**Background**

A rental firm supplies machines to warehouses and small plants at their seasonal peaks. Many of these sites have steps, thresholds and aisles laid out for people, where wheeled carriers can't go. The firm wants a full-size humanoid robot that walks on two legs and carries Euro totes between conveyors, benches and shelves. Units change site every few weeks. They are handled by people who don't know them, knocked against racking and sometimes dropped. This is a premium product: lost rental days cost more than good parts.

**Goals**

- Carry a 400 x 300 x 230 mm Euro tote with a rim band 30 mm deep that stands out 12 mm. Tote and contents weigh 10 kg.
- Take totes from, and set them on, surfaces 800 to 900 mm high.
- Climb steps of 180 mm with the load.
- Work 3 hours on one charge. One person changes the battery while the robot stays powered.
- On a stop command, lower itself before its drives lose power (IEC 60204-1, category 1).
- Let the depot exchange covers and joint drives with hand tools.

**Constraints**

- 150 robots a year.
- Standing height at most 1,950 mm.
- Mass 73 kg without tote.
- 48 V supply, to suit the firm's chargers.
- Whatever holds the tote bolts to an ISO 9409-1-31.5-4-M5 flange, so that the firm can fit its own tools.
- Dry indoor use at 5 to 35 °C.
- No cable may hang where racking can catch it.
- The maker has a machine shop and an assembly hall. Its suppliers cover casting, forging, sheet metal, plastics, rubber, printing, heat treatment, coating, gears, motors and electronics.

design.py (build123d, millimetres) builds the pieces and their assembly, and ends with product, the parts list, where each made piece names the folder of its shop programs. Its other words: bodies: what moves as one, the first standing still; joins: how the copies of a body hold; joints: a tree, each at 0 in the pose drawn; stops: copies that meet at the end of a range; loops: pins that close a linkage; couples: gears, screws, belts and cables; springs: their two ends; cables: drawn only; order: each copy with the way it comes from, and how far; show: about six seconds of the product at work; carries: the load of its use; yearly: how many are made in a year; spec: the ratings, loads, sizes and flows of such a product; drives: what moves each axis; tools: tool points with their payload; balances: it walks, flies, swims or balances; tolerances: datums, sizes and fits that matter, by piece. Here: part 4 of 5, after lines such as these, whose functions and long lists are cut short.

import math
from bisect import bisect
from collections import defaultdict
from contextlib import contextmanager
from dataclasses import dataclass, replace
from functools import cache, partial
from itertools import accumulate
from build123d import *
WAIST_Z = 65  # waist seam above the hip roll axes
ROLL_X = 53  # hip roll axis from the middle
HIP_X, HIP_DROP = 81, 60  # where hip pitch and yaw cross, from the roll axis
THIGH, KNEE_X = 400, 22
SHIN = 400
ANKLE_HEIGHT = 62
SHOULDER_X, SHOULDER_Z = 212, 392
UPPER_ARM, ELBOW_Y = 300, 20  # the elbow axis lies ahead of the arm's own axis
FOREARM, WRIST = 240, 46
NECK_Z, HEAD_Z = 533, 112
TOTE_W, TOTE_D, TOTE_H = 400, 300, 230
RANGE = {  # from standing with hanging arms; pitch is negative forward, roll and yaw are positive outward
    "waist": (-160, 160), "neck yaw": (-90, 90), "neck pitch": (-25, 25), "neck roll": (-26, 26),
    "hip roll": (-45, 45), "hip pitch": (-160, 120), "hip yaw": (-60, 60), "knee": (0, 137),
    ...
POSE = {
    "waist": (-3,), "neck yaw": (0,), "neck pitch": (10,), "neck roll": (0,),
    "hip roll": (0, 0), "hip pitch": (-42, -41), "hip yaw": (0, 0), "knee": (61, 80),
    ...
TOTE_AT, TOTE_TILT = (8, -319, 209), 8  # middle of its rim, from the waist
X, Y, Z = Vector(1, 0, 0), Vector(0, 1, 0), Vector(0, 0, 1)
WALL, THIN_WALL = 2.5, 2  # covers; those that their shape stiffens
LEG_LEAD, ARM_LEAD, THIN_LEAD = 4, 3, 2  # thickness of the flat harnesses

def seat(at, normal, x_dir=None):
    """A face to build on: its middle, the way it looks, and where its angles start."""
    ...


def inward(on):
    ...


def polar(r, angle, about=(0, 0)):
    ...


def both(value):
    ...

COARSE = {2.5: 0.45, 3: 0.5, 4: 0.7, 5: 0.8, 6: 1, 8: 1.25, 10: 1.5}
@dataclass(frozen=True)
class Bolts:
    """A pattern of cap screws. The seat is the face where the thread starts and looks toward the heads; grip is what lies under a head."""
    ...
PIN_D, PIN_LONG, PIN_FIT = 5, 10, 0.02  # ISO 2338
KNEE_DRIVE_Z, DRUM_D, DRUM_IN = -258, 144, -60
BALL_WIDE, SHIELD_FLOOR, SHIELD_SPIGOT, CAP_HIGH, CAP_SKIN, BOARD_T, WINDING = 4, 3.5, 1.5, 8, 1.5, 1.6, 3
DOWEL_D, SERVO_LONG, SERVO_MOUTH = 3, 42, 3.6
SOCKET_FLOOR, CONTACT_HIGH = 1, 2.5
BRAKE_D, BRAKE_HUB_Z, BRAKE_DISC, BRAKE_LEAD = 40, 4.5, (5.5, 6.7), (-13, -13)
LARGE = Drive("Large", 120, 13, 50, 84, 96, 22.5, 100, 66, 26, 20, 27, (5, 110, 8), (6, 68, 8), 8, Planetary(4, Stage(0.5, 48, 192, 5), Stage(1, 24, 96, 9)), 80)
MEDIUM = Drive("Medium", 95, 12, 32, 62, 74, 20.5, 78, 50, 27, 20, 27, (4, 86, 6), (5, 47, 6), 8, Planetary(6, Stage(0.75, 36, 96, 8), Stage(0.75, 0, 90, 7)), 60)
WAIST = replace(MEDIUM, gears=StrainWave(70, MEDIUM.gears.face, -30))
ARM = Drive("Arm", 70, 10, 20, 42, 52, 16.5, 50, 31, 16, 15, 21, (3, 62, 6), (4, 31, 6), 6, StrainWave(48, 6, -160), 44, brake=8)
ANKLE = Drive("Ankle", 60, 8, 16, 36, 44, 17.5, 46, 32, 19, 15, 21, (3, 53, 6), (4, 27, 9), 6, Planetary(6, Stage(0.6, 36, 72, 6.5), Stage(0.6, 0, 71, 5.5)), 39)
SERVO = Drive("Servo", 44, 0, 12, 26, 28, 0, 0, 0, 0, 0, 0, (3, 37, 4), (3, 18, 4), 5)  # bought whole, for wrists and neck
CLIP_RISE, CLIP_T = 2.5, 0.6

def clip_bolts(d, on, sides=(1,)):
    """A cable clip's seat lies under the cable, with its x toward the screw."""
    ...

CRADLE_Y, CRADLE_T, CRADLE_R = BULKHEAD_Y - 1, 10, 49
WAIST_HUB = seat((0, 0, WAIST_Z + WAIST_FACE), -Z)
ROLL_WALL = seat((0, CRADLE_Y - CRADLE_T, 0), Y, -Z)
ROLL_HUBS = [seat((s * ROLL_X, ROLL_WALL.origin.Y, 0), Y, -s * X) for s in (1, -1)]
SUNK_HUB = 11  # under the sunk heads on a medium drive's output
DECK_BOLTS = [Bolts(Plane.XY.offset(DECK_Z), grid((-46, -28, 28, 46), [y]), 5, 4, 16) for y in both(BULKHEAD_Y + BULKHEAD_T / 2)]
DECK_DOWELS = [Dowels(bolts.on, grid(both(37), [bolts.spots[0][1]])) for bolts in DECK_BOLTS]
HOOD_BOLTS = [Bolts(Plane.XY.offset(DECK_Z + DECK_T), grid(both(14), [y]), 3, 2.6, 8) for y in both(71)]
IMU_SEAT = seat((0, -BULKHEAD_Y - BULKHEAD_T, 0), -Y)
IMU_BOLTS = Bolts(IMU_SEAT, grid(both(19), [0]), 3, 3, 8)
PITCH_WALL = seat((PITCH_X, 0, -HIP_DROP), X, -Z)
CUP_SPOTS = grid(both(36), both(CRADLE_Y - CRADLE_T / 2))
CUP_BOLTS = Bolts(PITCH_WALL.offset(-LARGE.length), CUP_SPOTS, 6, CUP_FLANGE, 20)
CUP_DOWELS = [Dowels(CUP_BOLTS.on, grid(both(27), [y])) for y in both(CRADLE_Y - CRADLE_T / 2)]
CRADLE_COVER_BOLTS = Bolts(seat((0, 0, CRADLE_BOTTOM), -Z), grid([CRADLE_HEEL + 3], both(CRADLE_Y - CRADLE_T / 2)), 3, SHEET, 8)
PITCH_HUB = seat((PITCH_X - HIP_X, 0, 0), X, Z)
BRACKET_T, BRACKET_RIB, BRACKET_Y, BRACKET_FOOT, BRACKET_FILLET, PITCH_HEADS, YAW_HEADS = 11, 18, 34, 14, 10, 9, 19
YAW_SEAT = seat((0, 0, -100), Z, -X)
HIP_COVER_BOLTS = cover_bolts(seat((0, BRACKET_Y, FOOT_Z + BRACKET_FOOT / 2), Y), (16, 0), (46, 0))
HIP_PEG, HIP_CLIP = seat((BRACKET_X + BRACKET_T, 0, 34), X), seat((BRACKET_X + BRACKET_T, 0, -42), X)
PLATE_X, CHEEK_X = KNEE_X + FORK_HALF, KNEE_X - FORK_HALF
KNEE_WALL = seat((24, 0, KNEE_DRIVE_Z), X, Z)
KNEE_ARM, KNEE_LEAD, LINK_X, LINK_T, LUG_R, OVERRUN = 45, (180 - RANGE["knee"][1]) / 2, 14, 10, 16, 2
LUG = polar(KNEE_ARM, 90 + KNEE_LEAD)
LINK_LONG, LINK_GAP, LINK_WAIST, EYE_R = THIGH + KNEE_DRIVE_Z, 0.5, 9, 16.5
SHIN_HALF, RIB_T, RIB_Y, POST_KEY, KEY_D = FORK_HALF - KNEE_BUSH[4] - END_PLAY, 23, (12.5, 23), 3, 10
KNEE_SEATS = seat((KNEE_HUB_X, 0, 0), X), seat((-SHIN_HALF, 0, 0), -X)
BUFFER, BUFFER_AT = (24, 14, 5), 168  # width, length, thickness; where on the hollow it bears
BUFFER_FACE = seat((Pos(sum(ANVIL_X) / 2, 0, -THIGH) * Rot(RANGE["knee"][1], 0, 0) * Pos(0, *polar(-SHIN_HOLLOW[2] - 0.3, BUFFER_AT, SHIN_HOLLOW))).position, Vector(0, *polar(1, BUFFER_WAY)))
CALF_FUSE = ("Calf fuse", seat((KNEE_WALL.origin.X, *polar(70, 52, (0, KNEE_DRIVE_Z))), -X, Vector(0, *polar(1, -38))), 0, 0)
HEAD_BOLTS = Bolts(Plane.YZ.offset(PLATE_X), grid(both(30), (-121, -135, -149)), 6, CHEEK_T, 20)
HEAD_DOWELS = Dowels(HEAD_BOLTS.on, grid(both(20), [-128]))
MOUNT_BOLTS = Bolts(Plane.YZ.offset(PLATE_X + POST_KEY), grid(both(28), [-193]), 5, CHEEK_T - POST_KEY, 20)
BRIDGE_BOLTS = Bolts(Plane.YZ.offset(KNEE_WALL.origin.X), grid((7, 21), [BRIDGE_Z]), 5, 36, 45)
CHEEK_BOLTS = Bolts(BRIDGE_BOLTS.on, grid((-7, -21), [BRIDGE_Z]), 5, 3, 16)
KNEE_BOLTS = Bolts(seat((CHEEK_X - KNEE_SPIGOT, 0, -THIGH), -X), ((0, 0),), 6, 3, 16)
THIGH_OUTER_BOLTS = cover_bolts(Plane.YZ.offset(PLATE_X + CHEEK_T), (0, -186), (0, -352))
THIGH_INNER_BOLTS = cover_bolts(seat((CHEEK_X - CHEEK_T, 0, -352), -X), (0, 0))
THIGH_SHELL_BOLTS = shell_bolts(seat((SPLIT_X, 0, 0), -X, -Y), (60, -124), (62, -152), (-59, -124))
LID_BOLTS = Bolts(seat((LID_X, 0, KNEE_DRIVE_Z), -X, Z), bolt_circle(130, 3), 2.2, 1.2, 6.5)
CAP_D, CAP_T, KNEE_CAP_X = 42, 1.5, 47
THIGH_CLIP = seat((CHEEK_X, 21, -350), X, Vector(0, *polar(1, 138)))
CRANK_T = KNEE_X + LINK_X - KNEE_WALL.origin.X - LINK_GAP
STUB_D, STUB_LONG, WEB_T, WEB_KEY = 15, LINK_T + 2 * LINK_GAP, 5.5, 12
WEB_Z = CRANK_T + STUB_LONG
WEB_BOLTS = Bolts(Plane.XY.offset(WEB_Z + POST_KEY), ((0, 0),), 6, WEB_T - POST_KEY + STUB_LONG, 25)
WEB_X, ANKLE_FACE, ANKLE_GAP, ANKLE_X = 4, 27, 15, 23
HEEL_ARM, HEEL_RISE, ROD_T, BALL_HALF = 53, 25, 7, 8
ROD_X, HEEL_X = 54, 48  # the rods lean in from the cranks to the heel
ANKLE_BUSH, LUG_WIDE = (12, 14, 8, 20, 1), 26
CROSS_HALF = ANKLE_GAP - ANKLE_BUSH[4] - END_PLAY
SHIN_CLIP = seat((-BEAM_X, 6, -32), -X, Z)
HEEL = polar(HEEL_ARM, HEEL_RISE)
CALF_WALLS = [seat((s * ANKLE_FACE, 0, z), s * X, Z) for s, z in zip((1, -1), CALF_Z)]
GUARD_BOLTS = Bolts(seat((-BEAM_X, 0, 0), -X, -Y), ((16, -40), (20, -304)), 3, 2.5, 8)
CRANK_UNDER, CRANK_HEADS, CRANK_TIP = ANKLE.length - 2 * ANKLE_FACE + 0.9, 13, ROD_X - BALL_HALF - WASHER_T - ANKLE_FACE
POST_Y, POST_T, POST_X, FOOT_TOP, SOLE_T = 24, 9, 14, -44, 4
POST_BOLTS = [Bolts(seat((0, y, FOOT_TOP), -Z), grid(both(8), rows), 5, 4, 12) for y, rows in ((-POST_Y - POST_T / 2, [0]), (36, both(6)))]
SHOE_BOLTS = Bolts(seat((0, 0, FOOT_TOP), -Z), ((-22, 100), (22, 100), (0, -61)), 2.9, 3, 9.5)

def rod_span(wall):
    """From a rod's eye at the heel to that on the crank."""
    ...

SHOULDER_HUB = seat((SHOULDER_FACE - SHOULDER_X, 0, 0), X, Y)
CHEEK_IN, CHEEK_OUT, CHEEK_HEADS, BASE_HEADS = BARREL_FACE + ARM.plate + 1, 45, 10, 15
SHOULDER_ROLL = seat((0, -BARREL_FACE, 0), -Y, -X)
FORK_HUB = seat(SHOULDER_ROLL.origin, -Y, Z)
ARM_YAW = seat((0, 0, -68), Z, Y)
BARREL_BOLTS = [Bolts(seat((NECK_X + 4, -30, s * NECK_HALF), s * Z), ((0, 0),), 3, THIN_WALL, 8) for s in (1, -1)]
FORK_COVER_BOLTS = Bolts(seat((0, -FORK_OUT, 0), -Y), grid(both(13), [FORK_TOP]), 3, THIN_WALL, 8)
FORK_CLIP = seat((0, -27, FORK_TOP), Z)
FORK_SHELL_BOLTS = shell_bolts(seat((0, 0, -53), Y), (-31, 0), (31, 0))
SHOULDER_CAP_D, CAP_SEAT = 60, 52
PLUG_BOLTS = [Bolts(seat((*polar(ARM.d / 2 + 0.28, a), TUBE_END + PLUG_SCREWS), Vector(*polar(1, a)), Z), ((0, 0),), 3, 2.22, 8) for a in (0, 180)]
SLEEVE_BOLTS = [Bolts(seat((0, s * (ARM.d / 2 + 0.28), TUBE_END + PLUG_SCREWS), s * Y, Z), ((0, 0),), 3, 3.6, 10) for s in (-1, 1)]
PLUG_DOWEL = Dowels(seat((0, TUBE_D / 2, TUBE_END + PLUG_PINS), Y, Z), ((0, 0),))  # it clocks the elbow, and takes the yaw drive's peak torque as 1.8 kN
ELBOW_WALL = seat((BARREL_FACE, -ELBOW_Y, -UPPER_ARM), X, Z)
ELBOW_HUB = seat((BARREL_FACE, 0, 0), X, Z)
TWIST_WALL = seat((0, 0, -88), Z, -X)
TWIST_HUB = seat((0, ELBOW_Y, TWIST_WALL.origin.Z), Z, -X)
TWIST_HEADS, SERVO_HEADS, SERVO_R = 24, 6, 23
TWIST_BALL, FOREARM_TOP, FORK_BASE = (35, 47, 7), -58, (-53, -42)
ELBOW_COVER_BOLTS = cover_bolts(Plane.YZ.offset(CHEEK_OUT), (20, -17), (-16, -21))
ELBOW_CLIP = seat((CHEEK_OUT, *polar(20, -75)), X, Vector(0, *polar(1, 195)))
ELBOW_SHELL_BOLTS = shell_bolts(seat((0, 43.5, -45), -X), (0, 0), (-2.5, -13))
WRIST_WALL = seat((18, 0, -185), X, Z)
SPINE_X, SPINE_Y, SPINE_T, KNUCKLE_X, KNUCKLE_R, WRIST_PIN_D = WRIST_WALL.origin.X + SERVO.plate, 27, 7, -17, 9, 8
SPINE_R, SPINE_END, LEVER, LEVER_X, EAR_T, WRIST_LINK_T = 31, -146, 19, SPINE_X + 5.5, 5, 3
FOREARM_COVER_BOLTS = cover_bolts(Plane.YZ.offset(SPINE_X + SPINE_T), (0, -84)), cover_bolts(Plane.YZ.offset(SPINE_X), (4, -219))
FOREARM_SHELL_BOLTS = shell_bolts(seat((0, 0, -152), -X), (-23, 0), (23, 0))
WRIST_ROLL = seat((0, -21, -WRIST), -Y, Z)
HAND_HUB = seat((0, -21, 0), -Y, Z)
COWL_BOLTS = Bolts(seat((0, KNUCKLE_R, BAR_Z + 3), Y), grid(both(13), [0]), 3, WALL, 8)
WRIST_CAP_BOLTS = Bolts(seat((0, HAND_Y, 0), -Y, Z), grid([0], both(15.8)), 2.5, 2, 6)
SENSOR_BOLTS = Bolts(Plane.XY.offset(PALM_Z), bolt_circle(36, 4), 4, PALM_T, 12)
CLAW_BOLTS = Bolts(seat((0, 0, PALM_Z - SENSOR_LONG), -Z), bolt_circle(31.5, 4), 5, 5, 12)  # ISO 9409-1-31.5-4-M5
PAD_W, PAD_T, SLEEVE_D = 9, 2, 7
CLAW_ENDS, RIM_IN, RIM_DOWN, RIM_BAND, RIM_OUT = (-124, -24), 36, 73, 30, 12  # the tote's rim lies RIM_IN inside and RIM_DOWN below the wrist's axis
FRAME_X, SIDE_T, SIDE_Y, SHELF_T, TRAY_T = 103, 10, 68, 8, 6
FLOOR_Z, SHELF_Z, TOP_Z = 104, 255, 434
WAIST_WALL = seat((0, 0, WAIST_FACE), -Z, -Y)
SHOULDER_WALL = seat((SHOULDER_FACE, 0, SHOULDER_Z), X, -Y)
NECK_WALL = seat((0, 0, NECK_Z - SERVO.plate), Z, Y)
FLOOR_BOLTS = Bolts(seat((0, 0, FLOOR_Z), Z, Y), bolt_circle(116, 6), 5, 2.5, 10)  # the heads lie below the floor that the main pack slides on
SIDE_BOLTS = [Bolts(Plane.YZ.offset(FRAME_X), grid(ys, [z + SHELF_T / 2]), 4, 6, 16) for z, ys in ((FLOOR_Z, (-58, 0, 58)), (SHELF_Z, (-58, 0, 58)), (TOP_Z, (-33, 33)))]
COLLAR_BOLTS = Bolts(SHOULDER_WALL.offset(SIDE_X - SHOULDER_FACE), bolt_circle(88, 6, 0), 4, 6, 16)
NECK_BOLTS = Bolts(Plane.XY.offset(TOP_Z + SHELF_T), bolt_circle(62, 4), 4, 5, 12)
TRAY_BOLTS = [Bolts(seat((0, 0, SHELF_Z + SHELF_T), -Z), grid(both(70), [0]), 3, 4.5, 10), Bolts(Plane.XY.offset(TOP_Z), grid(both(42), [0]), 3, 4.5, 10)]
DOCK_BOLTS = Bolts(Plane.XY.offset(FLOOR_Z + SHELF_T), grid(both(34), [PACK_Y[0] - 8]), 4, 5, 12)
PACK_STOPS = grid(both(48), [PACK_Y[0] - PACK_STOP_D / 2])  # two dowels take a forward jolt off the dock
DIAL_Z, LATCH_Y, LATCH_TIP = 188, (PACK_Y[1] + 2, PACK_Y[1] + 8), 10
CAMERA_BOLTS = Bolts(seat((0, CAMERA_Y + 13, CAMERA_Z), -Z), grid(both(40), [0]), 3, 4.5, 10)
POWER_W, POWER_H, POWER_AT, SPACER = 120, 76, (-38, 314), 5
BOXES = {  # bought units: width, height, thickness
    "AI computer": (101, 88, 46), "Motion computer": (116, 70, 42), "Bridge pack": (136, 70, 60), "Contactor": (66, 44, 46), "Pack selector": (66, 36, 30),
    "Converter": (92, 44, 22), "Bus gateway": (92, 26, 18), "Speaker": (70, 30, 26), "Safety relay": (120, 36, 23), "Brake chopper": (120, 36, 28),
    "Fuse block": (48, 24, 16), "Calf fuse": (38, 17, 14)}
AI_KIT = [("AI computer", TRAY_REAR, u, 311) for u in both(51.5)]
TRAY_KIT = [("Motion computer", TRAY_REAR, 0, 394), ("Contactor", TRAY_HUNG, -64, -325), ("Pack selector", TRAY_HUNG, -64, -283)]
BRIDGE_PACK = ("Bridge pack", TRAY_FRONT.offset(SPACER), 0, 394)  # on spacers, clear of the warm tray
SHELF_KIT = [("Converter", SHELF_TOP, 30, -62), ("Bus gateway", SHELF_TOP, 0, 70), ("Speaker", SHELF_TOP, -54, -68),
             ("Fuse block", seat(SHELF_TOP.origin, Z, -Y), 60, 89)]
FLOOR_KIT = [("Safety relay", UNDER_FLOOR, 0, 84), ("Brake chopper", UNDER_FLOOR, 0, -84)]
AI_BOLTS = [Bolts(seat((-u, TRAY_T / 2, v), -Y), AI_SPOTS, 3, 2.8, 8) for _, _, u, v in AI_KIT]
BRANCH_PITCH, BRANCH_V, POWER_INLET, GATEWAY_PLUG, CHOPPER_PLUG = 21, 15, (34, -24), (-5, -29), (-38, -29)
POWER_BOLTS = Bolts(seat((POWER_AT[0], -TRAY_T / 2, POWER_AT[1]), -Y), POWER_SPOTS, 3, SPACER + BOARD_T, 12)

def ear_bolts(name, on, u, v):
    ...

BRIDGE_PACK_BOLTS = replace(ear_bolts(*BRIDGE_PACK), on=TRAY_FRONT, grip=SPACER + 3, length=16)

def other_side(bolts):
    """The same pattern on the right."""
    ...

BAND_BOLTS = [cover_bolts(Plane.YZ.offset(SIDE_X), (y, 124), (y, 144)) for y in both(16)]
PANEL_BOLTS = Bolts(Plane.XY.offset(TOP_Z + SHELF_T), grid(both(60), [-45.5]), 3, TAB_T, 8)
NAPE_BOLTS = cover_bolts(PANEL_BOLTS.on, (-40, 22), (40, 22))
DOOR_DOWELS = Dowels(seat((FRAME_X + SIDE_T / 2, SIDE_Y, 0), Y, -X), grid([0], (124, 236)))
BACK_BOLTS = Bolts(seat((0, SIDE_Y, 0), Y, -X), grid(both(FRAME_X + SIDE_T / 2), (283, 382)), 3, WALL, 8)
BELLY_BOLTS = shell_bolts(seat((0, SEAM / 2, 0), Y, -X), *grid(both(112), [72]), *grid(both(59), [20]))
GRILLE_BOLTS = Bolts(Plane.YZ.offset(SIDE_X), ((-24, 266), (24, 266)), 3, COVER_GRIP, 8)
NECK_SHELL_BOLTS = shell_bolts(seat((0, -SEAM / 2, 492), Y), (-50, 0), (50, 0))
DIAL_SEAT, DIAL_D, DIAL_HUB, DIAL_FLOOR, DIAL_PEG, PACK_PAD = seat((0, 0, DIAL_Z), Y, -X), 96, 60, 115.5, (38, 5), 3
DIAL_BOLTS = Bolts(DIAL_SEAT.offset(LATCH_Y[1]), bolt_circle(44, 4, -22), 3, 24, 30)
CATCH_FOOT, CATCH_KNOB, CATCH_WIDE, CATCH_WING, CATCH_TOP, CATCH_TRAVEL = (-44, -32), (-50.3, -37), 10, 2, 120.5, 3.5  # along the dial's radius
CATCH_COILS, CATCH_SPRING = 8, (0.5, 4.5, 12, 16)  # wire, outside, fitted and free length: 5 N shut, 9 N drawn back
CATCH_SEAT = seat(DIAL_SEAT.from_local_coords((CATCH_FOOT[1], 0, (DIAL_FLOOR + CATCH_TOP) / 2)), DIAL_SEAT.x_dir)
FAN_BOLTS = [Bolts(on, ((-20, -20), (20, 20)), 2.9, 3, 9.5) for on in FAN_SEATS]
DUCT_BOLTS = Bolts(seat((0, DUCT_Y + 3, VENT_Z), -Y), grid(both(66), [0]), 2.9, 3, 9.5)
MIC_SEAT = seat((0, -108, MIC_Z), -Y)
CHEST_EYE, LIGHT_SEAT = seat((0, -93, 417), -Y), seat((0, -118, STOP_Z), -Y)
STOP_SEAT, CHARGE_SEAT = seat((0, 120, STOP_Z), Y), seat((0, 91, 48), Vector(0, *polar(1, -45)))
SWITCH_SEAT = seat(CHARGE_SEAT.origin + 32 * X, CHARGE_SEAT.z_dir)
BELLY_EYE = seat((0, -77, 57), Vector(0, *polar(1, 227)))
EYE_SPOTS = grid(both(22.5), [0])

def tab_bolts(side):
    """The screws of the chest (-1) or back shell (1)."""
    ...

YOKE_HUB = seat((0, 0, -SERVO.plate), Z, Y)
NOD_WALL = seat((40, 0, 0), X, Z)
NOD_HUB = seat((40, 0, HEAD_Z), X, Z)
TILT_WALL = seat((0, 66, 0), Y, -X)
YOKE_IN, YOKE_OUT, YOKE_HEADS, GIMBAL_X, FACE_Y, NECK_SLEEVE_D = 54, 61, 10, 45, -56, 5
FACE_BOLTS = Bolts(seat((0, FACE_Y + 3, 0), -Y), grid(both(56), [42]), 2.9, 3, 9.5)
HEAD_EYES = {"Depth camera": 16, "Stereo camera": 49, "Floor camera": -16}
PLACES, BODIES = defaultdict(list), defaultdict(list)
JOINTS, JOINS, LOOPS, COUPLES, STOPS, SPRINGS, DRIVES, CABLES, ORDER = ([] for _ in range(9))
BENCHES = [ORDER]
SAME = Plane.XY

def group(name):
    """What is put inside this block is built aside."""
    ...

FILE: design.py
class Link:
    """A rigid body. All is given as on the left side; a right link (side -1) mirrors it."""

    def __init__(self, name, frame, side=1):
        self.name, self.frame, self.side = name, frame, side

    def sided(self, v):
        x, y, z = v
        return Vector(self.side * x, y, z)

    def point(self, at):
        return (self.frame * Pos(self.sided(at))).position

    def way(self, direction):
        return self.point(direction) - self.frame.position

    def via(self, *corners):
        return [(self.name, self.point(at)) for at in corners]

    def named(self, text):
        return f"{'Left' if self.side > 0 else 'Right'} {text}"

    def swung(self, at, axis, angle):
        return self.frame * Location(self.sided(at), self.sided(axis) * self.side, angle)

    def hinge(self, name, joint, at, axis, angle=0, limits=None, kind="hinge"):
        JOINTS.append({"name": joint, "type": kind, "on": self.name, "moves": name, "at": self.point(at), "axis": self.way(axis) * self.side})
        if limits:
            JOINTS[-1]["range"] = [limit - angle for limit in limits]
        link = Link(name, self.swung(at, axis, angle), self.side)
        link.joint = JOINTS[-1]
        return link

    def place(self, piece, on=SAME, flip="y"):
        """Lays a copy on a seat. On the right it is turned over: flip names the axis along which the piece is its own mirror image."""
        x_dir, z_dir = (self.sided(v) * (-1 if flip == k and self.side < 0 else 1) for k, v in (("x", on.x_dir), ("z", on.z_dir)))
        PLACES[piece].append(self.frame * Plane(self.sided(on.origin), x_dir, z_dir).location)
        BODIES[self.name].append(f"{piece}-{len(PLACES[piece])}")
        return BODIES[self.name][-1]

    def bring(self, copies, source=None, travel=150):
        BENCHES[-1].append({"put": list(copies)} | ({} if source is None else {"from": self.way(source), "travel": travel}))

    def thread(self, copies, *moves):
        """Brings copies in by several moves, given from their place outward."""
        BENCHES[-1].append({"put": list(copies), "path": [self.way(move) for move in moves]})

    def put(self, piece, source=None, on=SAME, flip="y", travel=150, **joins):
        copy = self.place(piece, on, flip)
        self.bring([copy], source, travel)
        JOINS.extend([copy, other, how] for how, other in joins.items())
        return copy

    def handed(self, piece, source=None, travel=150):
        return self.put(self.named(piece), source, flip="x", travel=travel)

    def clip(self, d, on):
        self.put(f"Cable clip {d}", on.z_dir, on, travel=10)
        self.screw(clip_bolts(d, on))

    def pin(self, dowels, into, proud=PIN_LONG / 2):
        pins = [self.place("Dowel", shifted(dowels.on, *spot, proud - PIN_LONG)) for spot in dowels.spots]
        self.bring(pins, dowels.on.z_dir, 20)
        pressed(*((pin, into) for pin in pins))

    def screw(self, *patterns):
        for b in patterns:
            piece = f"Screw M{b.m}x{b.length}" if b.m in COARSE else f"Tapping screw {b.m}x{b.length}"
            self.bring([self.place(piece, shifted(b.on, *spot, b.grip)) for spot in b.spots], b.on.z_dir, b.length + 10)


def shifted(on, u, v, w):
    return Plane(on.from_local_coords((u, v, w)), on.x_dir, on.z_dir)


def moved(on, *by):
    return Plane(on.origin + Vector(*by), on.x_dir, on.z_dir)


def out_of(link, on, u, v, start, end):
    return link.via(*(on.from_local_coords((u, v, w)) for w in (start, end)))


def fit_bearing(name, outer_link, outer_on, inner_link, inner_on, source, travel=30):
    rings = outer_link.place(f"Bearing {name} outer", outer_on), inner_link.place(f"Bearing {name} inner", inner_on)
    outer_link.bring(rings, source, travel)
    return rings


def pressed(*pairs):
    JOINS.extend([a, b, "press"] for a, b in pairs)


# Rated and peak N m, the less of what motor and reducer give, and degrees a second at 48 V
LARGE_RATING, MEDIUM_RATING, ARM_RATING, SERVO_RATING = (100, 300, 420), (50, 150, 480), (34, 64, 210), (8.9, 18, 360)

class Module:
    """A drive, built on the bench and bolted into the link that carries it."""

    def __init__(self, drive, joint, case, wall, out, hub, aside=None):
        self.drive, self.joint, self.case, self.wall, self.out, self.hub = drive, joint, case, wall, out, hub
        if drive.motor:
            with group(f"{joint['name']} drive") as module:
                self.build(inward(wall), inward(hub))
            case.bring([module], -wall.z_dir)
        else:
            self.motor = [case.place("Servo case", inward(wall)), out.place("Servo output", inward(hub))]
            case.thread(self.motor, *((-3 * wall.z_dir, 60 * aside) if aside else (-100 * wall.z_dir,)))
        case.screw(drive.mount_bolts(wall))

    def spinner(self, part, on):
        """A body that turns inside the drive."""
        name = f"{self.joint['name']} {part}"
        link = self.case.hinge(name, name, on.origin, on.z_dir)
        link.frame = self.case.frame
        return link

    def build(self, on, turning):
        spin = self.spinner("rotor", on)
        shaft = self.build_motor(on, spin)
        tube = self.fit_reducer(on, turning, spin, shaft)
        self.fit_driver(on, turning, tube)

    def build_motor(self, on, spin):
        drive, case, rear, size = self.drive, self.case, on.z_dir, self.drive.name
        balls = "6704" if drive.journal == 20 else "6702"
        shell = case.put(f"{size} drive housing", on=on)
        if drive.heavy:
            case.put("Dowel", rear, shifted(on, *drive.key_at, drive.stack[1] - PIN_LONG), travel=30, glue=shell)
        winding = case.place(f"{size} stator", on)
        case.bring([winding, case.place(f"{size} pin carrier", on)], rear)
        JOINS.append([winding, shell, "glue"])
        with group(spin.name) as whole_rotor:
            shaft = spin.put(f"{size} rotor shaft", on=on)
            self.motor = [winding, spin.put(f"{size} rotor", rear, on, glue=shaft)]
            front, back = (fit_bearing(balls, case, on.offset(z), spin, on.offset(z), source) for z, source in ((drive.front_ball_z, -rear), (drive.rear_ball_z, rear)))
        case.bring([whole_rotor], rear, 60)
        shield = case.put(f"{size} end shield", rear, on)
        pressed((front[1], shaft), (back[1], shaft))
        JOINS.append([front[0], shell, "glue"])
        if drive.brake:
            brake = case.place("Brake magnet", on.offset(drive.brake_z)), spin.place("Brake disc", on.offset(drive.brake_z))
            case.bring(brake, rear, 30)
            JOINS.extend(([brake[0], shield, "glue"], [brake[1], shaft, "press"]))
        spin.put(f"Rotor magnet ring {drive.journal}", rear, on.offset(drive.board_z), glue=shaft)
        return shaft

    def fit_reducer(self, on, turning, spin, shaft):
        """The sun or wave generator goes onto the bare shaft first; then the rest of the unit is turned into mesh over it."""
        drive, case, out, gears = self.drive, self.case, self.out, self.drive.gears
        size = "Waist" if drive is WAIST else drive.name
        ratio = gears.ratio * round(spin.joint["axis"].dot(self.joint["axis"])) * (1 if self.joint["moves"] == out.name else -1)
        train = [(spin, ratio)] if "flexspline" in gears.parts else [(self.spinner("carrier", on), ratio / gears.first.ratio), (spin, gears.first.ratio)]
        unit = [case.place(f"{size} roller bearing outer", on), out.place(f"{size} roller bearing inner", turning),
                case.place(f"{size} {gears.parts[0]}", on), out.place(f"{size} {gears.parts[1]}", turning)]
        slower = self.joint["name"]
        for part, (link, step) in zip(gears.parts[2:], train):
            unit.append(link.place(f"{size} {part}", on))
            COUPLES.append({"follows": link.name, "drive": slower, "ratio": step, "between": [unit[-1], unit[-2]], "unit": True})
            slower = link.name
        case.bring(unit[-1:], -on.z_dir, 40)
        JOINS.append([unit[-1], shaft, "glue"])
        case.bring(unit[:-1], -on.z_dir, 40)
        case.screw(replace(drive.stack_bolts, on=self.wall.offset(-drive.housing_z)))
        return out.put(f"{drive.name} output shaft", self.hub.z_dir, turning, glue=unit[1])

    def fit_driver(self, on, turning, tube):
        """The board's sockets go onto the stator's pins and the brake's plug as it is laid on its rim. The output's magnet ring goes on over it, and the cap then locks the board."""
        drive, case, out, rear = self.drive, self.case, self.out, on.z_dir
        leads = [(f"Phase socket {drive.lead_pin}", spot, drive.board_z) for spot in drive.lead_spots]
        if drive.brake:
            spot = BRAKE_LEAD[0], BRAKE_LEAD[1] * case.side
            leads.append(("Brake socket", spot, drive.board_z - CONTACT_HIGH))
            ends = out_of(case, on, *spot, drive.brake_z + drive.brake, drive.board_z - 0.5)
            CABLES.append({"d": THIN_LEAD, "finish": "black rubber", "through": [[*end, case.way(rear)] for end in ends]})
        with group(f"{self.joint['name']} driver") as driver:
            board = case.put(f"{drive.name} driver board", on=on.offset(drive.board_z))
            case.put(drive.socket.name, rear, shifted(on, drive.socket_r, 0, drive.board_z + BOARD_T), solder=board)
            contacts = [case.place(name, shifted(on, *spot, z)) for name, spot, z in leads]
            case.bring(contacts, -rear, 10)
            JOINS.extend([contact, board, "solder"] for contact in contacts)
        case.bring([driver], rear)
        out.put(f"Output magnet ring {drive.tube}", turning.z_dir, turning.offset(drive.board_z), press=tube)
        cap = case.put(f"{drive.name} drive cap", rear, on)
        case.screw(replace(drive.cap_bolts, on=on.offset(drive.shield_z)))
        if "crank" not in out.name:
            case.put(f"Grommet {drive.way}", rear, on.offset(drive.length), travel=20, snap=cap)

    def bolt_output(self, heads):
        self.out.screw(self.drive.hub_bolts(self.hub, heads))

    def rate(self, rated, peak, speed, joint=None, also=None):
        DRIVES.append({"joint": (joint or self.joint)["name"], "by": self.motor, "rated": rated, "peak": peak, "speed": speed, "brake": bool(self.drive.brake)}
                      | ({"with": also["name"]} if also else {}))

    def behind(self, *corners):
        """Corners of a lead, measured from the middle of the rear cap."""
        return self.case.via(*(self.wall.from_local_coords((u, v, -w - self.drive.length)) for u, v, w in corners))

    def plug(self, mouth, out):
        floor, aside = (BOARD_T + SOCKET_FLOOR - CAP_HIGH, self.drive.socket.mouth) if self.drive.motor else (-6, SERVO_MOUTH)
        return self.behind(*((self.drive.socket_r, aside * mouth, w) for w in (floor, out)))

    def angled_plug(self, mouth, out):
        socket = self.drive.socket
        return self.behind(*((self.drive.socket_r + u, socket.mouth * mouth, -3.3) for u in (1 - socket.deep / 2, out)))

    def onward(self, mouth, out):
        """From the socket in a U-turn into the hollow shaft."""
        return self.plug(mouth, out) + self.behind((0, 0, out))


def on_side(link, side):
    return Link(link.name, link.frame, side)


def axis(parent, name, joint, at, direction, side=None):
    prefix = {None: "", 1: "left ", -1: "right "}[side]
    return on_side(parent, side or 1).hinge(prefix + name, prefix + joint, at, direction, POSE[joint][side == -1], RANGE[joint])


LEG_CHAIN = [("cradle", "hip roll", (ROLL_X, 0, 0), -Y), ("hip", "hip pitch", (HIP_X, 0, -HIP_DROP), X), ("thigh", "hip yaw", (0, 0, 0), Z),
             ("shin", "knee", (KNEE_X, 0, -THIGH), X), ("cross", "ankle pitch", (0, 0, -SHIN), X), ("foot", "ankle roll", (0, 0, 0), -Y)]


def end_of(chain, angles, side=1, frame=Location()):
    for (_, _, at, direction), angle in zip(chain, angles):
        frame = Link("", frame, side).swung(at, direction, angle)
    return frame


STANCE = ANKLE_HEIGHT - end_of(LEG_CHAIN, [POSE[row[1]][0] for row in LEG_CHAIN]).position.Z
pelvis = Link("pelvis", Pos(0, 0, STANCE))
BODIES[pelvis.name] = []
trunk = axis(pelvis, "trunk", "waist", (0, 0, WAIST_Z), Z)


def limb(root, chain, side):
    return list(accumulate(chain, lambda parent, row: axis(parent, *row, side), initial=root))[1:]


# ---------------------------------------------------------------- putting a leg together
def build_shin(shin, cross, foot):
    side = shin.name.split()[0]
    pitch = POSE["ankle pitch"][shin.side < 0]
    arm = Vector(0, *polar(1, HEEL_RISE + pitch))
    beam, modules = shin.handed("shin"), []
    with group(f"{side} foot") as whole_foot:
        plate = foot.put("Foot plate", flip="x")
        foot.put("Shoe", Z, flip="x")
        foot.screw(SHOE_BOLTS)
        with group(f"{side} ankle") as ankle:
            block = cross.put("Ankle cross", on=seat((0, 0, 0), Y))
            for s, post in ((-1, "Toe post"), (1, "Heel post")):
                cross.put("Ankle bush", s * X, seat((s * CROSS_HALF, 0, 0), s * X), press=block)
                with group(f"{side} {post.lower()}") as bushed:
                    upright = foot.put(post, flip="x")
                    foot.put("Ankle bush", -s * Y, seat((0, s * POST_Y, 0), -s * Y), press=upright)
                    if s > 0:
                        foot.put("Heel shaft", X * foot.side, seat((0, *HEEL), X), "z", press=upright)
                foot.bring([bushed], s * Y)
        foot.bring([ankle], Z)
        foot.screw(*POST_BOLTS)
        for sole in ("Toe sole", "Heel sole"):
            foot.put(sole, -Z, Plane.XY.offset(-ANKLE_HEIGHT), "x", glue=plate)
    shin.bring([whole_foot], -Z)
    shin.put("Ankle pin", X, seat((0.5 - ANKLE_X, 0, -SHIN), X), press=beam)
    for wall, level in zip(CALF_WALLS, ("upper", "lower")):
        crank = shin.hinge(f"{side} {level} crank", f"{side} {level} crank", (0, 0, wall.origin.Z), X)
        hub = seat((wall.origin.X, 0, 0), wall.z_dir, arm)
        modules.append(Module(ANKLE, crank.joint, shin, wall, crank, hub))
        crank.put("Crank washer", wall.z_dir, shifted(hub, HEEL_ARM, 0, CRANK_TIP), glue=crank.put("Ankle crank", wall.z_dir, hub))
        modules[-1].bolt_output(CRANK_HEADS)
    for module, length in zip(modules, ("Long", "Short")):
        crank, out = module.out, module.wall.z_dir
        top, bottom, span = arm * HEEL_ARM + out * ROD_X, Vector(0, *HEEL) + out * HEEL_X, rod_span(module.wall)
        across = Y.cross(span).normalized()
        rod = crank.hinge(f"{side} {length.lower()} rod", f"{side} {length.lower()} rod", top, Z, kind="ball")
        with group(rod.name) as whole_rod:
            bar = rod.put(f"{length} ankle rod", on=seat(-span, -across, span.normalized()), flip="z")
            for end, link, at in ((Vector(), crank, top), (-span, foot, bottom)):
                eye = rod.place("Rod eye race", seat(end, across)), link.place("Rod eye ball", seat(at, out))
                rod.bring(eye, -across * rod.side, 20)
                pressed((eye[0], bar))
        rod.bring([whole_rod], out)
        for link, at in ((crank, top), (foot, bottom)):
            link.screw(Bolts(seat(at - out * BALL_HALF, out), ((0, 0),), 6, 2 * BALL_HALF, 25))
        LOOPS.append({"between": [rod.name, foot.name], "at": foot.point(bottom), "axis": foot.way(X), "type": "ball"})
    # A motor gives 0.45 N m, 1.3 at its peak; through 71:1 at 70% that is 22 and 65 at each crank, and 450 degrees a second are 5300 rpm.
    # Both motors drive both axes, together for pitch and against each other for roll; each is listed under one axis, with the torque of both
    modules[0].rate(40, 120, 450, cross.joint, foot.joint)
    modules[1].rate(20, 50, 450, foot.joint, cross.joint)
    return beam, modules


def build_leg(cradle, hip, thigh, shin, cross, foot):
    side = shin.name.split()[0]
    lug = Vector(0, *polar(1, 90 + KNEE_LEAD + POSE["knee"][shin.side < 0]))
    crank = thigh.hinge(f"{side} knee crank", f"{side} knee crank", KNEE_WALL.origin, X)
    link = crank.hinge(f"{side} knee link", f"{side} knee link", lug * KNEE_ARM + X * (CRANK_T + LINK_GAP), X)
    buffer = thigh.put("Knee buffer", BUFFER_FACE.z_dir, BUFFER_FACE.offset(-BUFFER[2]), glue=thigh.handed("knee mount"))
    fit_kit([CALF_FUSE], thigh)
    knee = Module(LARGE, crank.joint, thigh, seat(KNEE_WALL.origin, X, Z), crank, seat((0, 0, 0), X, -lug))
    throw = crank.put("Knee crank", X, knee.hub)
    knee.bolt_output(4)
    crank.put("Crank sleeve", X, shifted(knee.hub, -KNEE_ARM, 0, CRANK_T), glue=throw)
    knee.rate(*LARGE_RATING, shin.joint)
    with group(f"{side} shin") as whole_shin:
        beam, calf = build_shin(shin, cross, foot)
        with group(link.name) as whole_link:
            bar = link.put("Knee link", on=seat((0, 0, 0), X, -Z))
            for z in (0, -LINK_LONG):
                link.put("Link bush", X, seat((0, 0, z), X), press=bar)
        link.bring([whole_link], Z)
        shin.put("Link pin", X, seat((SHIN_HALF - LUG_WIDE, *LUG), X), press=beam)
        LOOPS.append({"between": [link.name, shin.name], "at": shin.point((LINK_X + LINK_T / 2, *LUG)), "axis": shin.way(X)})
        for on in KNEE_SEATS:
            shin.put("Knee bush", on.z_dir, on, press=beam)
        shin.clip(ARM_LEAD, SHIN_CLIP)
        shin.handed("shin guard", -Y, 45)
        shin.screw(GUARD_BOLTS)
    thigh.bring([whole_shin], X)
    STOPS.append({"joint": shin.joint["name"], "at": shin.joint["range"][1], "between": [buffer, beam]})
    crank.put("Crank sleeve", X, knee.hub.offset(WEB_Z + WEB_T), glue=crank.put("Crank web", X, knee.hub))
    crank.screw(replace(WEB_BOLTS, on=knee.hub.offset(WEB_BOLTS.on.origin.Z)))
    with group(f"{side} cheek") as cheek:
        thigh.put("Knee cheek")
        thigh.clip(ARM_LEAD, THIGH_CLIP)
    thigh.bring([cheek], -X)
    thigh.screw(CHEEK_BOLTS)
    with group(f"{side} thigh plate") as plate:
        thigh.put("Link bush", -X, seat((PLATE_X, 0, KNEE_DRIVE_Z), X), press=thigh.put("Thigh plate"))
    thigh.bring([plate], X)
    thigh.put("Knee pin", X, seat((KNEE_X, 0, -THIGH), X))
    thigh.screw(BRIDGE_BOLTS, MOUNT_BOLTS, KNEE_BOLTS)
    with group(f"{side} yaw unit") as unit:
        thigh.pin(HEAD_DOWELS, thigh.put("Thigh head"))
        yaw = Module(MEDIUM, thigh.joint, thigh, YAW_SEAT, hip, YAW_SEAT)
        hip.put("Hip bracket", Z)
        hip.clip(LEG_LEAD, HIP_CLIP)
        yaw.bolt_output(YAW_HEADS)
        yaw.rate(*MEDIUM_RATING)
    thigh.bring([unit], -X)
    thigh.screw(HEAD_BOLTS)
    thigh.handed("outer thigh shell", X)
    thigh.screw(THIGH_OUTER_BOLTS)
    thigh.handed("inner thigh shell", -X)
    thigh.screw(THIGH_INNER_BOLTS, THIGH_SHELL_BOLTS)
    thigh.put("Knee drive lid", -X, LID_BOLTS.on)
    thigh.screw(LID_BOLTS)
    for s, shell in ((1, "outer"), (-1, "inner")):
        thigh.put("Round cap", s * X, seat((KNEE_X + s * KNEE_CAP_X, 0, -THIGH), s * X), glue=thigh.named(f"{shell} thigh shell-1"))
    return yaw, knee, *calf


def build_hip(cradle, hip):
    cradle.pin(CUP_DOWELS[1], cradle.handed("roll plate"))
    roll = Module(MEDIUM, cradle.joint, cradle, ROLL_WALL, on_side(pelvis, cradle.side), ROLL_HUBS[0])
    with group(f"{hip.name} cup") as cup:
        cradle.put("Pitch cup", on=PITCH_WALL)
        pitch = Module(LARGE, hip.joint, cradle, seat(PITCH_WALL.origin, X, -Y), hip, PITCH_HUB)
    cradle.bring([cup], X)
    cradle.screw(replace(CUP_BOLTS, spots=CUP_SPOTS[1::2]))
    with group(f"{hip.name} idler") as idler:
        plate = cradle.handed("idler plate")
        cradle.pin(CUP_DOWELS[0], plate)
    cradle.bring([idler], -X)
    cradle.screw(replace(CUP_BOLTS, spots=CUP_SPOTS[::2]))
    on = seat((0, -CRADLE_Y, 0), Y)
    rings = fit_bearing("6904", cradle, on, roll.out, moved(on, ROLL_X, 0, 0), -Y)
    pressed((rings[0], plate))
    cradle.put("Cradle cover", -Y)
    cradle.screw(CRADLE_COVER_BOLTS)
    roll.rate(*MEDIUM_RATING)
    pitch.rate(*LARGE_RATING)
    return roll, pitch


# ---------------------------------------------------------------- putting an arm together
ARM_CHAIN = [("shoulder", "shoulder pitch", (SHOULDER_X, 0, SHOULDER_Z), X), ("fork", "shoulder roll", (0, 0, 0), -Y), ("upper arm", "shoulder yaw", (0, 0, 0), Z),
             ("elbow", "elbow", (0, -ELBOW_Y, -UPPER_ARM), X), ("forearm", "wrist twist", (0, ELBOW_Y, 0), Z), ("wrist", "wrist pitch", (0, 0, -FOREARM), X),
             ("claw", "wrist roll", (0, 0, -WRIST), -Y)]


def holding(side, at, tilt, angles):
    """The seven angles, nearest to those given, at which an arm's claw takes the rim of a tote that stands there."""
    goal = Pos(at) * Rot(tilt, 0, 0) * Plane((side * (TOTE_W / 2 + RIM_IN), -sum(CLAW_ENDS) / 2, RIM_DOWN), -side * Z, Y).location
    dot = lambda a, b: sum(p * q for p, q in zip(a, b))

    def miss(trial):
        off = goal.inverse() * end_of(ARM_CHAIN, trial, side)
        return [*off.position, *off.orientation]

    while max(map(abs, now := miss(angles))) > 0.001:
        nudged = [miss([a + 0.01 * (i == k) for i, a in enumerate(angles)]) for k in range(7)]
        rows = []
        for i in range(6):
            row = [(m[i] - now[i]) / 0.01 for m in nudged] + [-now[i]]
            for done in rows:
                row = [a - dot(row[:7], done) * b for a, b in zip(row, done)]
            rows.append([a / math.hypot(*row[:7]) for a in row])
        step = [sum(row[k] * row[7] for row in rows) for k in range(7)]
        angles = [a + s * min(1, 5 / max(map(abs, step))) for a, s in zip(angles, step)]
    return angles


CARRY = [holding(side, TOTE_AT, TOTE_TILT, [POSE[row[1]][side < 0] for row in ARM_CHAIN]) for side in (1, -1)]
POSE.update({row[1]: pair for row, pair in zip(ARM_CHAIN, zip(*CARRY))})


def build_forearm(elbow, forearm, wrist, claw):
    side = elbow.name.split()[0]
    lever = Vector(0, *polar(1, 180 + POSE["wrist pitch"][elbow.side < 0]))
    crank = forearm.hinge(f"{side} wrist crank", f"{side} wrist crank", WRIST_WALL.origin, X)
    crank_pin = lever * LEVER + X * (LEVER_X - WRIST_WALL.origin.X)
    link = crank.hinge(f"{side} wrist link", f"{side} wrist link", crank_pin, X)
    frame = forearm.put("Forearm frame")
    twist = Module(SERVO, forearm.joint, forearm, TWIST_WALL, elbow, TWIST_HUB, aside=-X)
    ball = Plane.XY.offset(FOREARM_TOP - TWIST_BALL[2])
    pressed((fit_bearing("6807", forearm, ball, elbow, moved(ball, 0, ELBOW_Y, 0), Z)[0], frame))
    pitch = Module(SERVO, crank.joint, forearm, WRIST_WALL, crank, seat((0, 0, 0), X, lever))
    crank.put("Wrist crank", X, pitch.hub)
    pitch.bolt_output(SERVO_HEADS)
    for x, out in ((SPINE_X, X), (KNUCKLE_X, -X)):
        forearm.put("Wrist bush", out, seat((x, 0, -FOREARM), -out), press=frame)
    with group(wrist.name) as whole_wrist:
        yoke = wrist.handed("wrist yoke")
        roll = Module(SERVO, claw.joint, wrist, WRIST_ROLL, claw, HAND_HUB)
        wrist.put("Wrist cowl", Y, flip="x")
        wrist.screw(COWL_BOLTS)
        with group(claw.name) as hand:
            claw.put("Hand link", flip="x")
            claw.put("Force sensor", -Z, flip="x")
            claw.screw(SENSOR_BOLTS)
        claw.bring([hand], -Y)
        roll.bolt_output(SERVO_HEADS)
        claw.put("Wrist cap", -Y, WRIST_CAP_BOLTS.on)
        claw.screw(WRIST_CAP_BOLTS)
    wrist.bring([whole_wrist], -Z)
    wrist.put("Wrist pin", -X, seat((KNUCKLE_X - EAR_T, 0, 0), X), press=yoke)
    link.put("Wrist link", X, seat((0.2, 0, 0), X, -Z))
    crank.put("Link screw", X, seat(crank_pin, X))
    wrist.put("Link screw", X, seat((LEVER_X, -LEVER, 0), X))
    LOOPS.append({"between": [link.name, wrist.name], "at": wrist.point((LEVER_X + 2, -LEVER, 0)), "axis": wrist.way(X)})
    elbow.handed("elbow fork", Z)
    twist.bolt_output(TWIST_HEADS)
    forearm.handed("outer forearm cover", X)
    forearm.screw(*FOREARM_COVER_BOLTS)
    forearm.handed("inner forearm cover", -X)
    forearm.screw(FOREARM_SHELL_BOLTS)
    hook = claw.handed("claw", -Z)
    claw.bring([claw.place("Claw sleeve", shifted(CLAW_BOLTS.on, *spot, 0)) for spot in CLAW_BOLTS.spots], -Z, 20)
    claw.screw(CLAW_BOLTS)
    for x in (RIM_DOWN + 3, RIM_DOWN + RIM_BAND - PAD_W / 2):
        claw.put("Claw pad", Y, seat((x, RIM_IN - PAD_T, sum(CLAW_ENDS) / 2), Y), travel=40, glue=hook)
    claw.put("Claw pad", Y, seat((RIM_DOWN + RIM_BAND + PAD_T, RIM_IN + PAD_W / 2, sum(CLAW_ENDS) / 2), -X), travel=40, glue=hook)
    for module, joint in ((twist, forearm.joint), (pitch, wrist.joint), (roll, claw.joint)):
        module.rate(*SERVO_RATING, joint)
    return twist, pitch, roll


def build_upper_arm(fork, arm, elbow, *hand):
    tube = arm.put("Arm tube", on=ARM_YAW)
    yaw = Module(ARM, arm.joint, arm, ARM_YAW, fork, ARM_YAW)
    arm.put("Arm ring", Z, glue=tube)
    fork.put("Shoulder fork", Z, flip="x")
    yaw.bolt_output(BASE_HEADS)
    fork.clip(ARM_LEAD, FORK_CLIP)
    with group(elbow.name) as whole_elbow:
        bracket = arm.handed("elbow bracket")
        bend = Module(ARM, elbow.joint, arm, ELBOW_WALL, elbow, ELBOW_HUB)
    arm.bring([whole_elbow], -Z)
    arm.pin(PLUG_DOWEL, bracket, proud=0)
    arm.screw(*PLUG_BOLTS)
    for cover, bolts in zip(("front arm cover", "rear arm cover"), SLEEVE_BOLTS):
        arm.handed(cover, bolts.on.z_dir)
        arm.screw(bolts)
    with group(hand[0].name) as whole_forearm:
        small = build_forearm(elbow, *hand)
    elbow.bring([whole_forearm], X)
    bend.bolt_output(CHEEK_HEADS)
    elbow.clip(THIN_LEAD, ELBOW_CLIP)
    for s, name, bolts in ((1, "outer", ELBOW_COVER_BOLTS), (-1, "inner", ELBOW_SHELL_BOLTS)):
        cover = elbow.handed(f"{name} elbow cover", s * X)
        elbow.screw(bolts)
        elbow.put("Round cap", s * X, seat((s * CAP_SEAT, 0, 0), s * X), glue=cover)
    return yaw, bend, *small


def fit_shoulder(shoulder):
    chest = on_side(trunk, shoulder.side)
    with group(f"{shoulder.name} cup") as cup:
        chest.put("Shoulder cup", on=SHOULDER_WALL)
        pitch = Module(ARM, shoulder.joint, chest, SHOULDER_WALL, shoulder, SHOULDER_HUB)
    chest.bring([cup], X)
    chest.screw(COLLAR_BOLTS)
    return pitch


def mount_arm(pitch, shoulder, fork, *rest):
    chest = pitch.case
    chest.put("Armhole grille", X)
    chest.screw(GRILLE_BOLTS)
    shoulder.put("Shoulder link", X, flip="z")
    pitch.bolt_output(BASE_HEADS)
    roll = Module(ARM, fork.joint, shoulder, SHOULDER_ROLL, fork, FORK_HUB)
    shoulder.put("Shoulder barrel", Y, flip="z")
    shoulder.screw(*BARREL_BOLTS)
    with group(rest[0].name) as whole_arm:
        modules = pitch, roll, *build_upper_arm(fork, *rest)
    fork.bring([whole_arm], -Y)
    roll.bolt_output(CHEEK_HEADS)
    cover = fork.handed("front fork cover", -Y, 60)
    fork.screw(FORK_COVER_BOLTS)
    fork.handed("rear fork cover", Y)
    fork.screw(FORK_SHELL_BOLTS)
    fork.put("Shoulder cap", -Y, seat((0, -CAP_SEAT, 0), -Y), travel=20, glue=cover)
    for module in modules[:4]:
        module.rate(*ARM_RATING)
    return modules


# ---------------------------------------------------------------- pelvis, trunk and head
def build_pelvis(legs):
    with group("waist") as cup:
        trunk.put("Waist cup", on=WAIST_WALL)
        waist = Module(WAIST, trunk.joint, trunk, WAIST_WALL, pelvis, WAIST_HUB)
    pelvis.put("Pelvis deck")
    pelvis.bring([cup], Z)
    waist.bolt_output(SUNK_HUB)
    waist.rate(44, 90, 360)
    pelvis.pin(DECK_DOWELS[1], pelvis.put("Rear bulkhead", -Z))
    pelvis.screw(DECK_BOLTS[1])
    hips = []
    for cradle, hip, *_ in legs:
        with group(cradle.name) as unit:
            hips.append(build_hip(cradle, hip))
        pelvis.bring([unit], -Y)
        hips[-1][0].bolt_output(SUNK_HUB)
    pelvis.pin(DECK_DOWELS[0], pelvis.put("Front bulkhead", -Y))
    pelvis.screw(DECK_BOLTS[0])
    pelvis.put("Inertial unit", -Y, IMU_SEAT)
    pelvis.screw(IMU_BOLTS)
    for cover, source, bolts in zip(("Front pelvis cover", "Rear pelvis cover"), (-Y, Y), HOOD_BOLTS):
        pelvis.put(cover, source)
        pelvis.screw(bolts)
    return waist, hips


def mount_leg(links, roll, pitch):
    hip = links[1]
    with group(hip.named("leg").lower()) as leg:
        modules = roll, pitch, *build_leg(*links)
    hip.bring([leg], X)
    pitch.bolt_output(PITCH_HEADS)
    hip.handed("hip cover", X)
    hip.screw(HIP_COVER_BOLTS)
    return modules


def fit_kit(units, link=trunk):
    for name, on, u, v in units:
        link.put(name, on.z_dir, shifted(on, u, v, 0), "x")
        link.screw(ear_bolts(name, on, u, v))


def fit_camera(link, name, on, wall):
    link.put(name, on.z_dir, on)
    link.screw(Bolts(inward(on), EYE_SPOTS, 3, wall, 8))

def build_trunk(yoke):
    flanks = on_side(trunk, 1), on_side(trunk, -1)
    with group("floor") as floor:
        plate = trunk.put("Trunk floor")
        for spot in PACK_STOPS:
            trunk.put("Pack stop", Z, seat((*spot, FLOOR_Z), Z), press=plate)
        fit_kit(FLOOR_KIT)
    trunk.bring([floor], Z)
    trunk.screw(FLOOR_BOLTS)
    trunk.put("Pack dock", Z)
    trunk.screw(DOCK_BOLTS)
    for flank in flanks:
        wall = flank.handed("trunk side", X)
        flank.pin(DOOR_DOWELS, wall)
        flank.screw(SIDE_BOLTS[0])
        for y in both(SIDE_Y - 14):
            flank.put("Bay strip", -X, seat((FRAME_X, y, DIAL_Z), -X), travel=20, glue=wall)
    with group("rack") as rack:
        trunk.put("Trunk shelf")
        fit_kit(SHELF_KIT)
        trunk.put("Rear camera", Z)
        trunk.screw(CAMERA_BOLTS)
        with group("tray") as tray:
            trunk.put("Electronics tray")
            for (name, on, u, v), bolts in zip(AI_KIT, AI_BOLTS):
                trunk.put(name, Y, shifted(on, u, v, 0))
                trunk.screw(bolts)
            fit_kit(TRAY_KIT)
            trunk.bring([trunk.place("Board spacer", shifted(bolts.on, *spot, 0)) for bolts in (POWER_BOLTS, BRIDGE_PACK_BOLTS) for spot in bolts.spots], -Y)
            trunk.put("Bridge pack", -Y, shifted(*BRIDGE_PACK[1:], 0))
            trunk.put("Power board", -Y, POWER_BOLTS.on.offset(SPACER))
            trunk.screw(POWER_BOLTS, BRIDGE_PACK_BOLTS)
        trunk.bring([tray], Z)
        trunk.screw(TRAY_BOLTS[0])
        trunk.put("Shoulder beam", Z)
        trunk.screw(TRAY_BOLTS[1])
    trunk.bring([rack], Z, 200)
    for flank in flanks:
        flank.screw(*SIDE_BOLTS[1:])
    with group("neck") as post:
        trunk.put("Neck post", on=NECK_WALL)
        turn = Module(SERVO, yoke.joint, trunk, NECK_WALL, yoke, YOKE_HUB)
    trunk.bring([post], Z)
    trunk.screw(NECK_BOLTS)
    shoulders = [fit_shoulder(links[0]) for links in ARMS]
    with group("front band") as front:
        trunk.put("Status light", Y, LIGHT_SEAT, travel=30, glue=trunk.put("Front band"))
        fit_camera(trunk, "Depth camera", BELLY_EYE, WALL)
    with group("rear band") as rear:
        trunk.put("Rear band")
        trunk.put("Stop button", Y, STOP_SEAT)
        trunk.put("Stop button nut", -Y, STOP_SEAT.offset(-10), travel=40)
        for name, on in (("Power switch", SWITCH_SEAT), ("Charge socket", CHARGE_SEAT)):
            trunk.put(name, on.z_dir, on)
            trunk.put(f"{name} nut", -on.z_dir, on.offset(-THIN_WALL - 3), travel=18)
    with group("back") as back:
        trunk.put("Back shell")
        trunk.put("Fan duct", -Y)
        trunk.screw(DUCT_BOLTS)
        for bolts in FAN_BOLTS:
            trunk.put("Fan", -Y, bolts.on)
            trunk.screw(bolts)
    for side, band, bolts, shell in zip((-1, 1), (front, rear), BAND_BOLTS, (trunk.place("Chest shell"), back)):
        trunk.bring([band], side * Y)
        trunk.screw(bolts, other_side(bolts))
        trunk.bring([shell], side * Y)
        trunk.screw(*tab_bolts(side))
    trunk.screw(BELLY_BOLTS, BACK_BOLTS)
    trunk.put("Collar", Z)
    trunk.screw(NAPE_BOLTS)
    with group("chest panel") as bib:
        panel = trunk.put("Chest panel")
        trunk.put("Microphone bar", -Y, MIC_SEAT, glue=panel)
        trunk.put("Chest camera", Y, CHEST_EYE, glue=panel)
    trunk.bring([bib], -Y)
    trunk.screw(PANEL_BOLTS, NECK_SHELL_BOLTS)
    trunk.put("Main pack", Y, travel=220)
    fit_door()
    return turn, shoulders


def fit_door():
    door = trunk.hinge("door", "door", (0, 0, 0), Y, limits=(0, 40), kind="slide")
    latch = door.hinge("latch", "latch", (0, DIAL_FLOOR, DIAL_Z), -Y, limits=(0, 90))
    latch.frame = door.frame
    catch = latch.hinge("catch", "catch", CATCH_SEAT.origin, CATCH_SEAT.z_dir, limits=(0, CATCH_TRAVEL), kind="slide")
    catch.frame = door.frame
    with group("latch") as whole_bar:
        latch.put("Pack pad", -Y, seat((0, LATCH_Y[0], DIAL_Z), -Y), glue=latch.put("Latch bar"))
    latch.bring([whole_bar], Y, 60)
    ORDER[-1]["turn"] = {"at": latch.joint["at"], "axis": latch.joint["axis"], "angle": 90}
    panel = door.put("Battery door", Y)
    with group("dial") as whole_dial:
        dial = latch.put("Door dial")
        spring = latch.put("Catch spring", -CATCH_SEAT.z_dir, CATCH_SEAT, travel=40)
        slide = catch.put("Dial catch", -Y, travel=30)
    latch.bring([whole_dial], Y)
    latch.screw(DIAL_BOLTS)
    SPRINGS.append({"copy": spring, "from": [latch.name, latch.point(CATCH_SEAT.offset(CATCH_SPRING[2]).origin)], "to": [catch.name, catch.point(CATCH_SEAT.origin)]})
    STOPS.extend({"joint": "catch", "at": end, "between": [slide, dial]} for end in catch.joint["range"])
    latch.joint |= {"after": {"catch": CATCH_TRAVEL}, "holds_by": [slide, panel]}
    door.joint |= {"at": latch.joint["at"], "after": {"catch": CATCH_TRAVEL, "latch": 90}, "comes_out": True}


def bolt_nylon(servo, piece):
    sleeves = [servo.out.place("Neck sleeve", shifted(servo.hub, *spot, 0)) for spot in SERVO.hub_bolts(servo.hub, YOKE_HEADS).spots]
    servo.out.bring(sleeves, servo.hub.z_dir, 30)
    JOINS.extend([sleeve, piece, "glue"] for sleeve in sleeves)
    servo.bolt_output(YOKE_HEADS)


def build_head(turn, yoke, gimbal, head):
    arms = yoke.put("Neck yoke", Z)
    bolt_nylon(turn, arms)
    with group("gimbal") as unit:
        gimbal.put("Head gimbal")
        tilt = Module(SERVO, head.joint, gimbal, TILT_WALL, head, TILT_WALL)
        nod = Module(SERVO, gimbal.joint, gimbal, NOD_WALL, yoke, NOD_HUB, aside=Z)
    gimbal.thread([unit], -5.5 * X, 60 * Z)
    bolt_nylon(nod, arms)
    gimbal.put("Head pivot", -X, seat((-GIMBAL_X, 0, 0), -X))
    helmet = head.place("Helmet")
    head.thread([helmet], 5.5 * Y, 120 * Z)
    bolt_nylon(tilt, helmet)
    with group("face") as face:
        head.put("Face plate")
        for name, z in HEAD_EYES.items():
            fit_camera(head, name, seat((0, FACE_Y, z), -Y), 3)
    head.bring([face], -Y)
    head.screw(FACE_BOLTS)
    for module in (turn, nod, tilt):
        module.rate(*SERVO_RATING[:2], 180)
    return turn, nod, tilt


NECK_CHAIN = [("yoke", "neck yaw", (0, 0, NECK_Z), Z), ("gimbal", "neck pitch", (0, 0, HEAD_Z), X), ("head", "neck roll", (0, 0, 0), -Y)]
LEGS = [limb(pelvis, LEG_CHAIN, side) for side in (1, -1)]
ARMS = [limb(trunk, ARM_CHAIN, side) for side in (1, -1)]
NECK = limb(trunk, NECK_CHAIN, None)
WAIST_DRIVE, HIP_DRIVES = build_pelvis(LEGS)
LEG_DRIVES = [mount_leg(links, *drives) for links, drives in zip(LEGS, HIP_DRIVES)]
NECK_TURN, SHOULDER_DRIVES = build_trunk(NECK[0])
NECK_DRIVES = build_head(NECK_TURN, *NECK)
ARM_DRIVES = [mount_arm(pitch, *links) for pitch, links in zip(SHOULDER_DRIVES, ARMS)]
tote = Link("tote", trunk.frame * Pos(TOTE_AT) * Rot(TOTE_TILT, 0, 0))
tote.put("Tote", -Y, travel=250)
# The tote lies in the claws, which let it go by spreading
JOINTS.append({"name": "tote", "type": "slide", "on": "left claw", "moves": "tote", "at": tote.point((TOTE_W / 2, 0, -RIM_BAND)), "axis": tote.way(-Y), "range": [0, 250], "loose": True})


# ---------------------------------------------------------------- harnesses: flat cables, given by their thickness
BEND = 3.2


def cable(d, *runs):
    """Lays a lead through the corners of runs, and bends it round each. The last run is given from its plug outward."""
    corners = [corner for run in runs[:-1] for corner in run] + runs[-1][::-1]
    ways = [(b[1] - a[1]).normalized() for a, b in zip(corners, corners[1:])]
    points = [[*corners[0], ways[0]]]
    for (link, at), before, after in zip(corners[1:], ways, ways[1:]):
        reach = max(BEND * d * math.tan(math.radians(before.get_angle(after)) / 2), 1)
        points += [[link, at - before * reach, before], [link, at + after * reach, after]]
    CABLES.append({"d": d, "finish": "black rubber", "through": [*points, [*corners[-1], ways[-1]]]})


def clipped(link, on, *along):
    """The corners before and after a cable clip."""
    return link.via(*(on.from_local_coords((0, v, CLIP_RISE)) for v in along))


def port(unit, along, out, link=trunk):
    name, on, u, v = unit
    _, high, thick = BOXES[name]
    return out_of(link, on, u + along, v + 7 - high / 2, thick - 6, thick + out)


def header(u, v, out):
    return out_of(trunk, POWER_BOLTS.on.offset(POWER_BOLTS.grip), u, v, 0, out)


def branch(k, out):
    return header(BRANCH_PITCH * k, BRANCH_V, out)


def past_tray(x, z, front=-72, rear=62):
    return trunk.via((x, front, z), (x, rear, z))


def down_to_waist(x, y):
    """In front of the main pack, and under it through the floor's channel."""
    return trunk.via((x, -112, 300), (x, -112, FLOOR_Z + 3.2), (x, y, FLOOR_Z + 3.2))


def wire_leg(links, roll, pitch, yaw, knee, upper, lower):
    cradle, hip, thigh, shin = links[:4]
    side = cradle.side
    cable(LEG_LEAD, branch(side, 70), down_to_waist(2.5 * side, 1), on_side(pelvis, side).via((2.5, 1, 38), (5, 92, 36), (ROLL_X, 92, 0)), roll.onward(1, 14))
    cable(LEG_LEAD, roll.plug(-1, 22), pitch.plug(1, 39))
    cable(LEG_LEAD, pitch.onward(-1, 13), clipped(hip, HIP_CLIP, 42, -28), hip.via((0, 0, -70)), yaw.onward(1, 13))
    cable(LEG_LEAD, yaw.plug(-1, 8), knee.angled_plug(1, 14))
    cable(LEG_LEAD, knee.angled_plug(-1, 21), port(CALF_FUSE, -4, 30, thigh))
    cable(ARM_LEAD, port(CALF_FUSE, 4, 11, thigh), thigh.via((-1, 64, -238), (1, 64, -274), (1, 50, -301), (-6.5, 33, -322)), clipped(thigh, THIGH_CLIP, -16, 15),
          thigh.via((44, 11, -362)), shin.via((18, 24, -29)), clipped(shin, SHIN_CLIP, 18, -13), shin.via((-30, -8, -80)), upper.angled_plug(-1, 20))  # a loop lies across the knee
    cable(ARM_LEAD, upper.angled_plug(1, 34), shin.via((37.7, -12, -116), (37.7, -26, -150), (40, -26, -184)), lower.angled_plug(-1, 18))
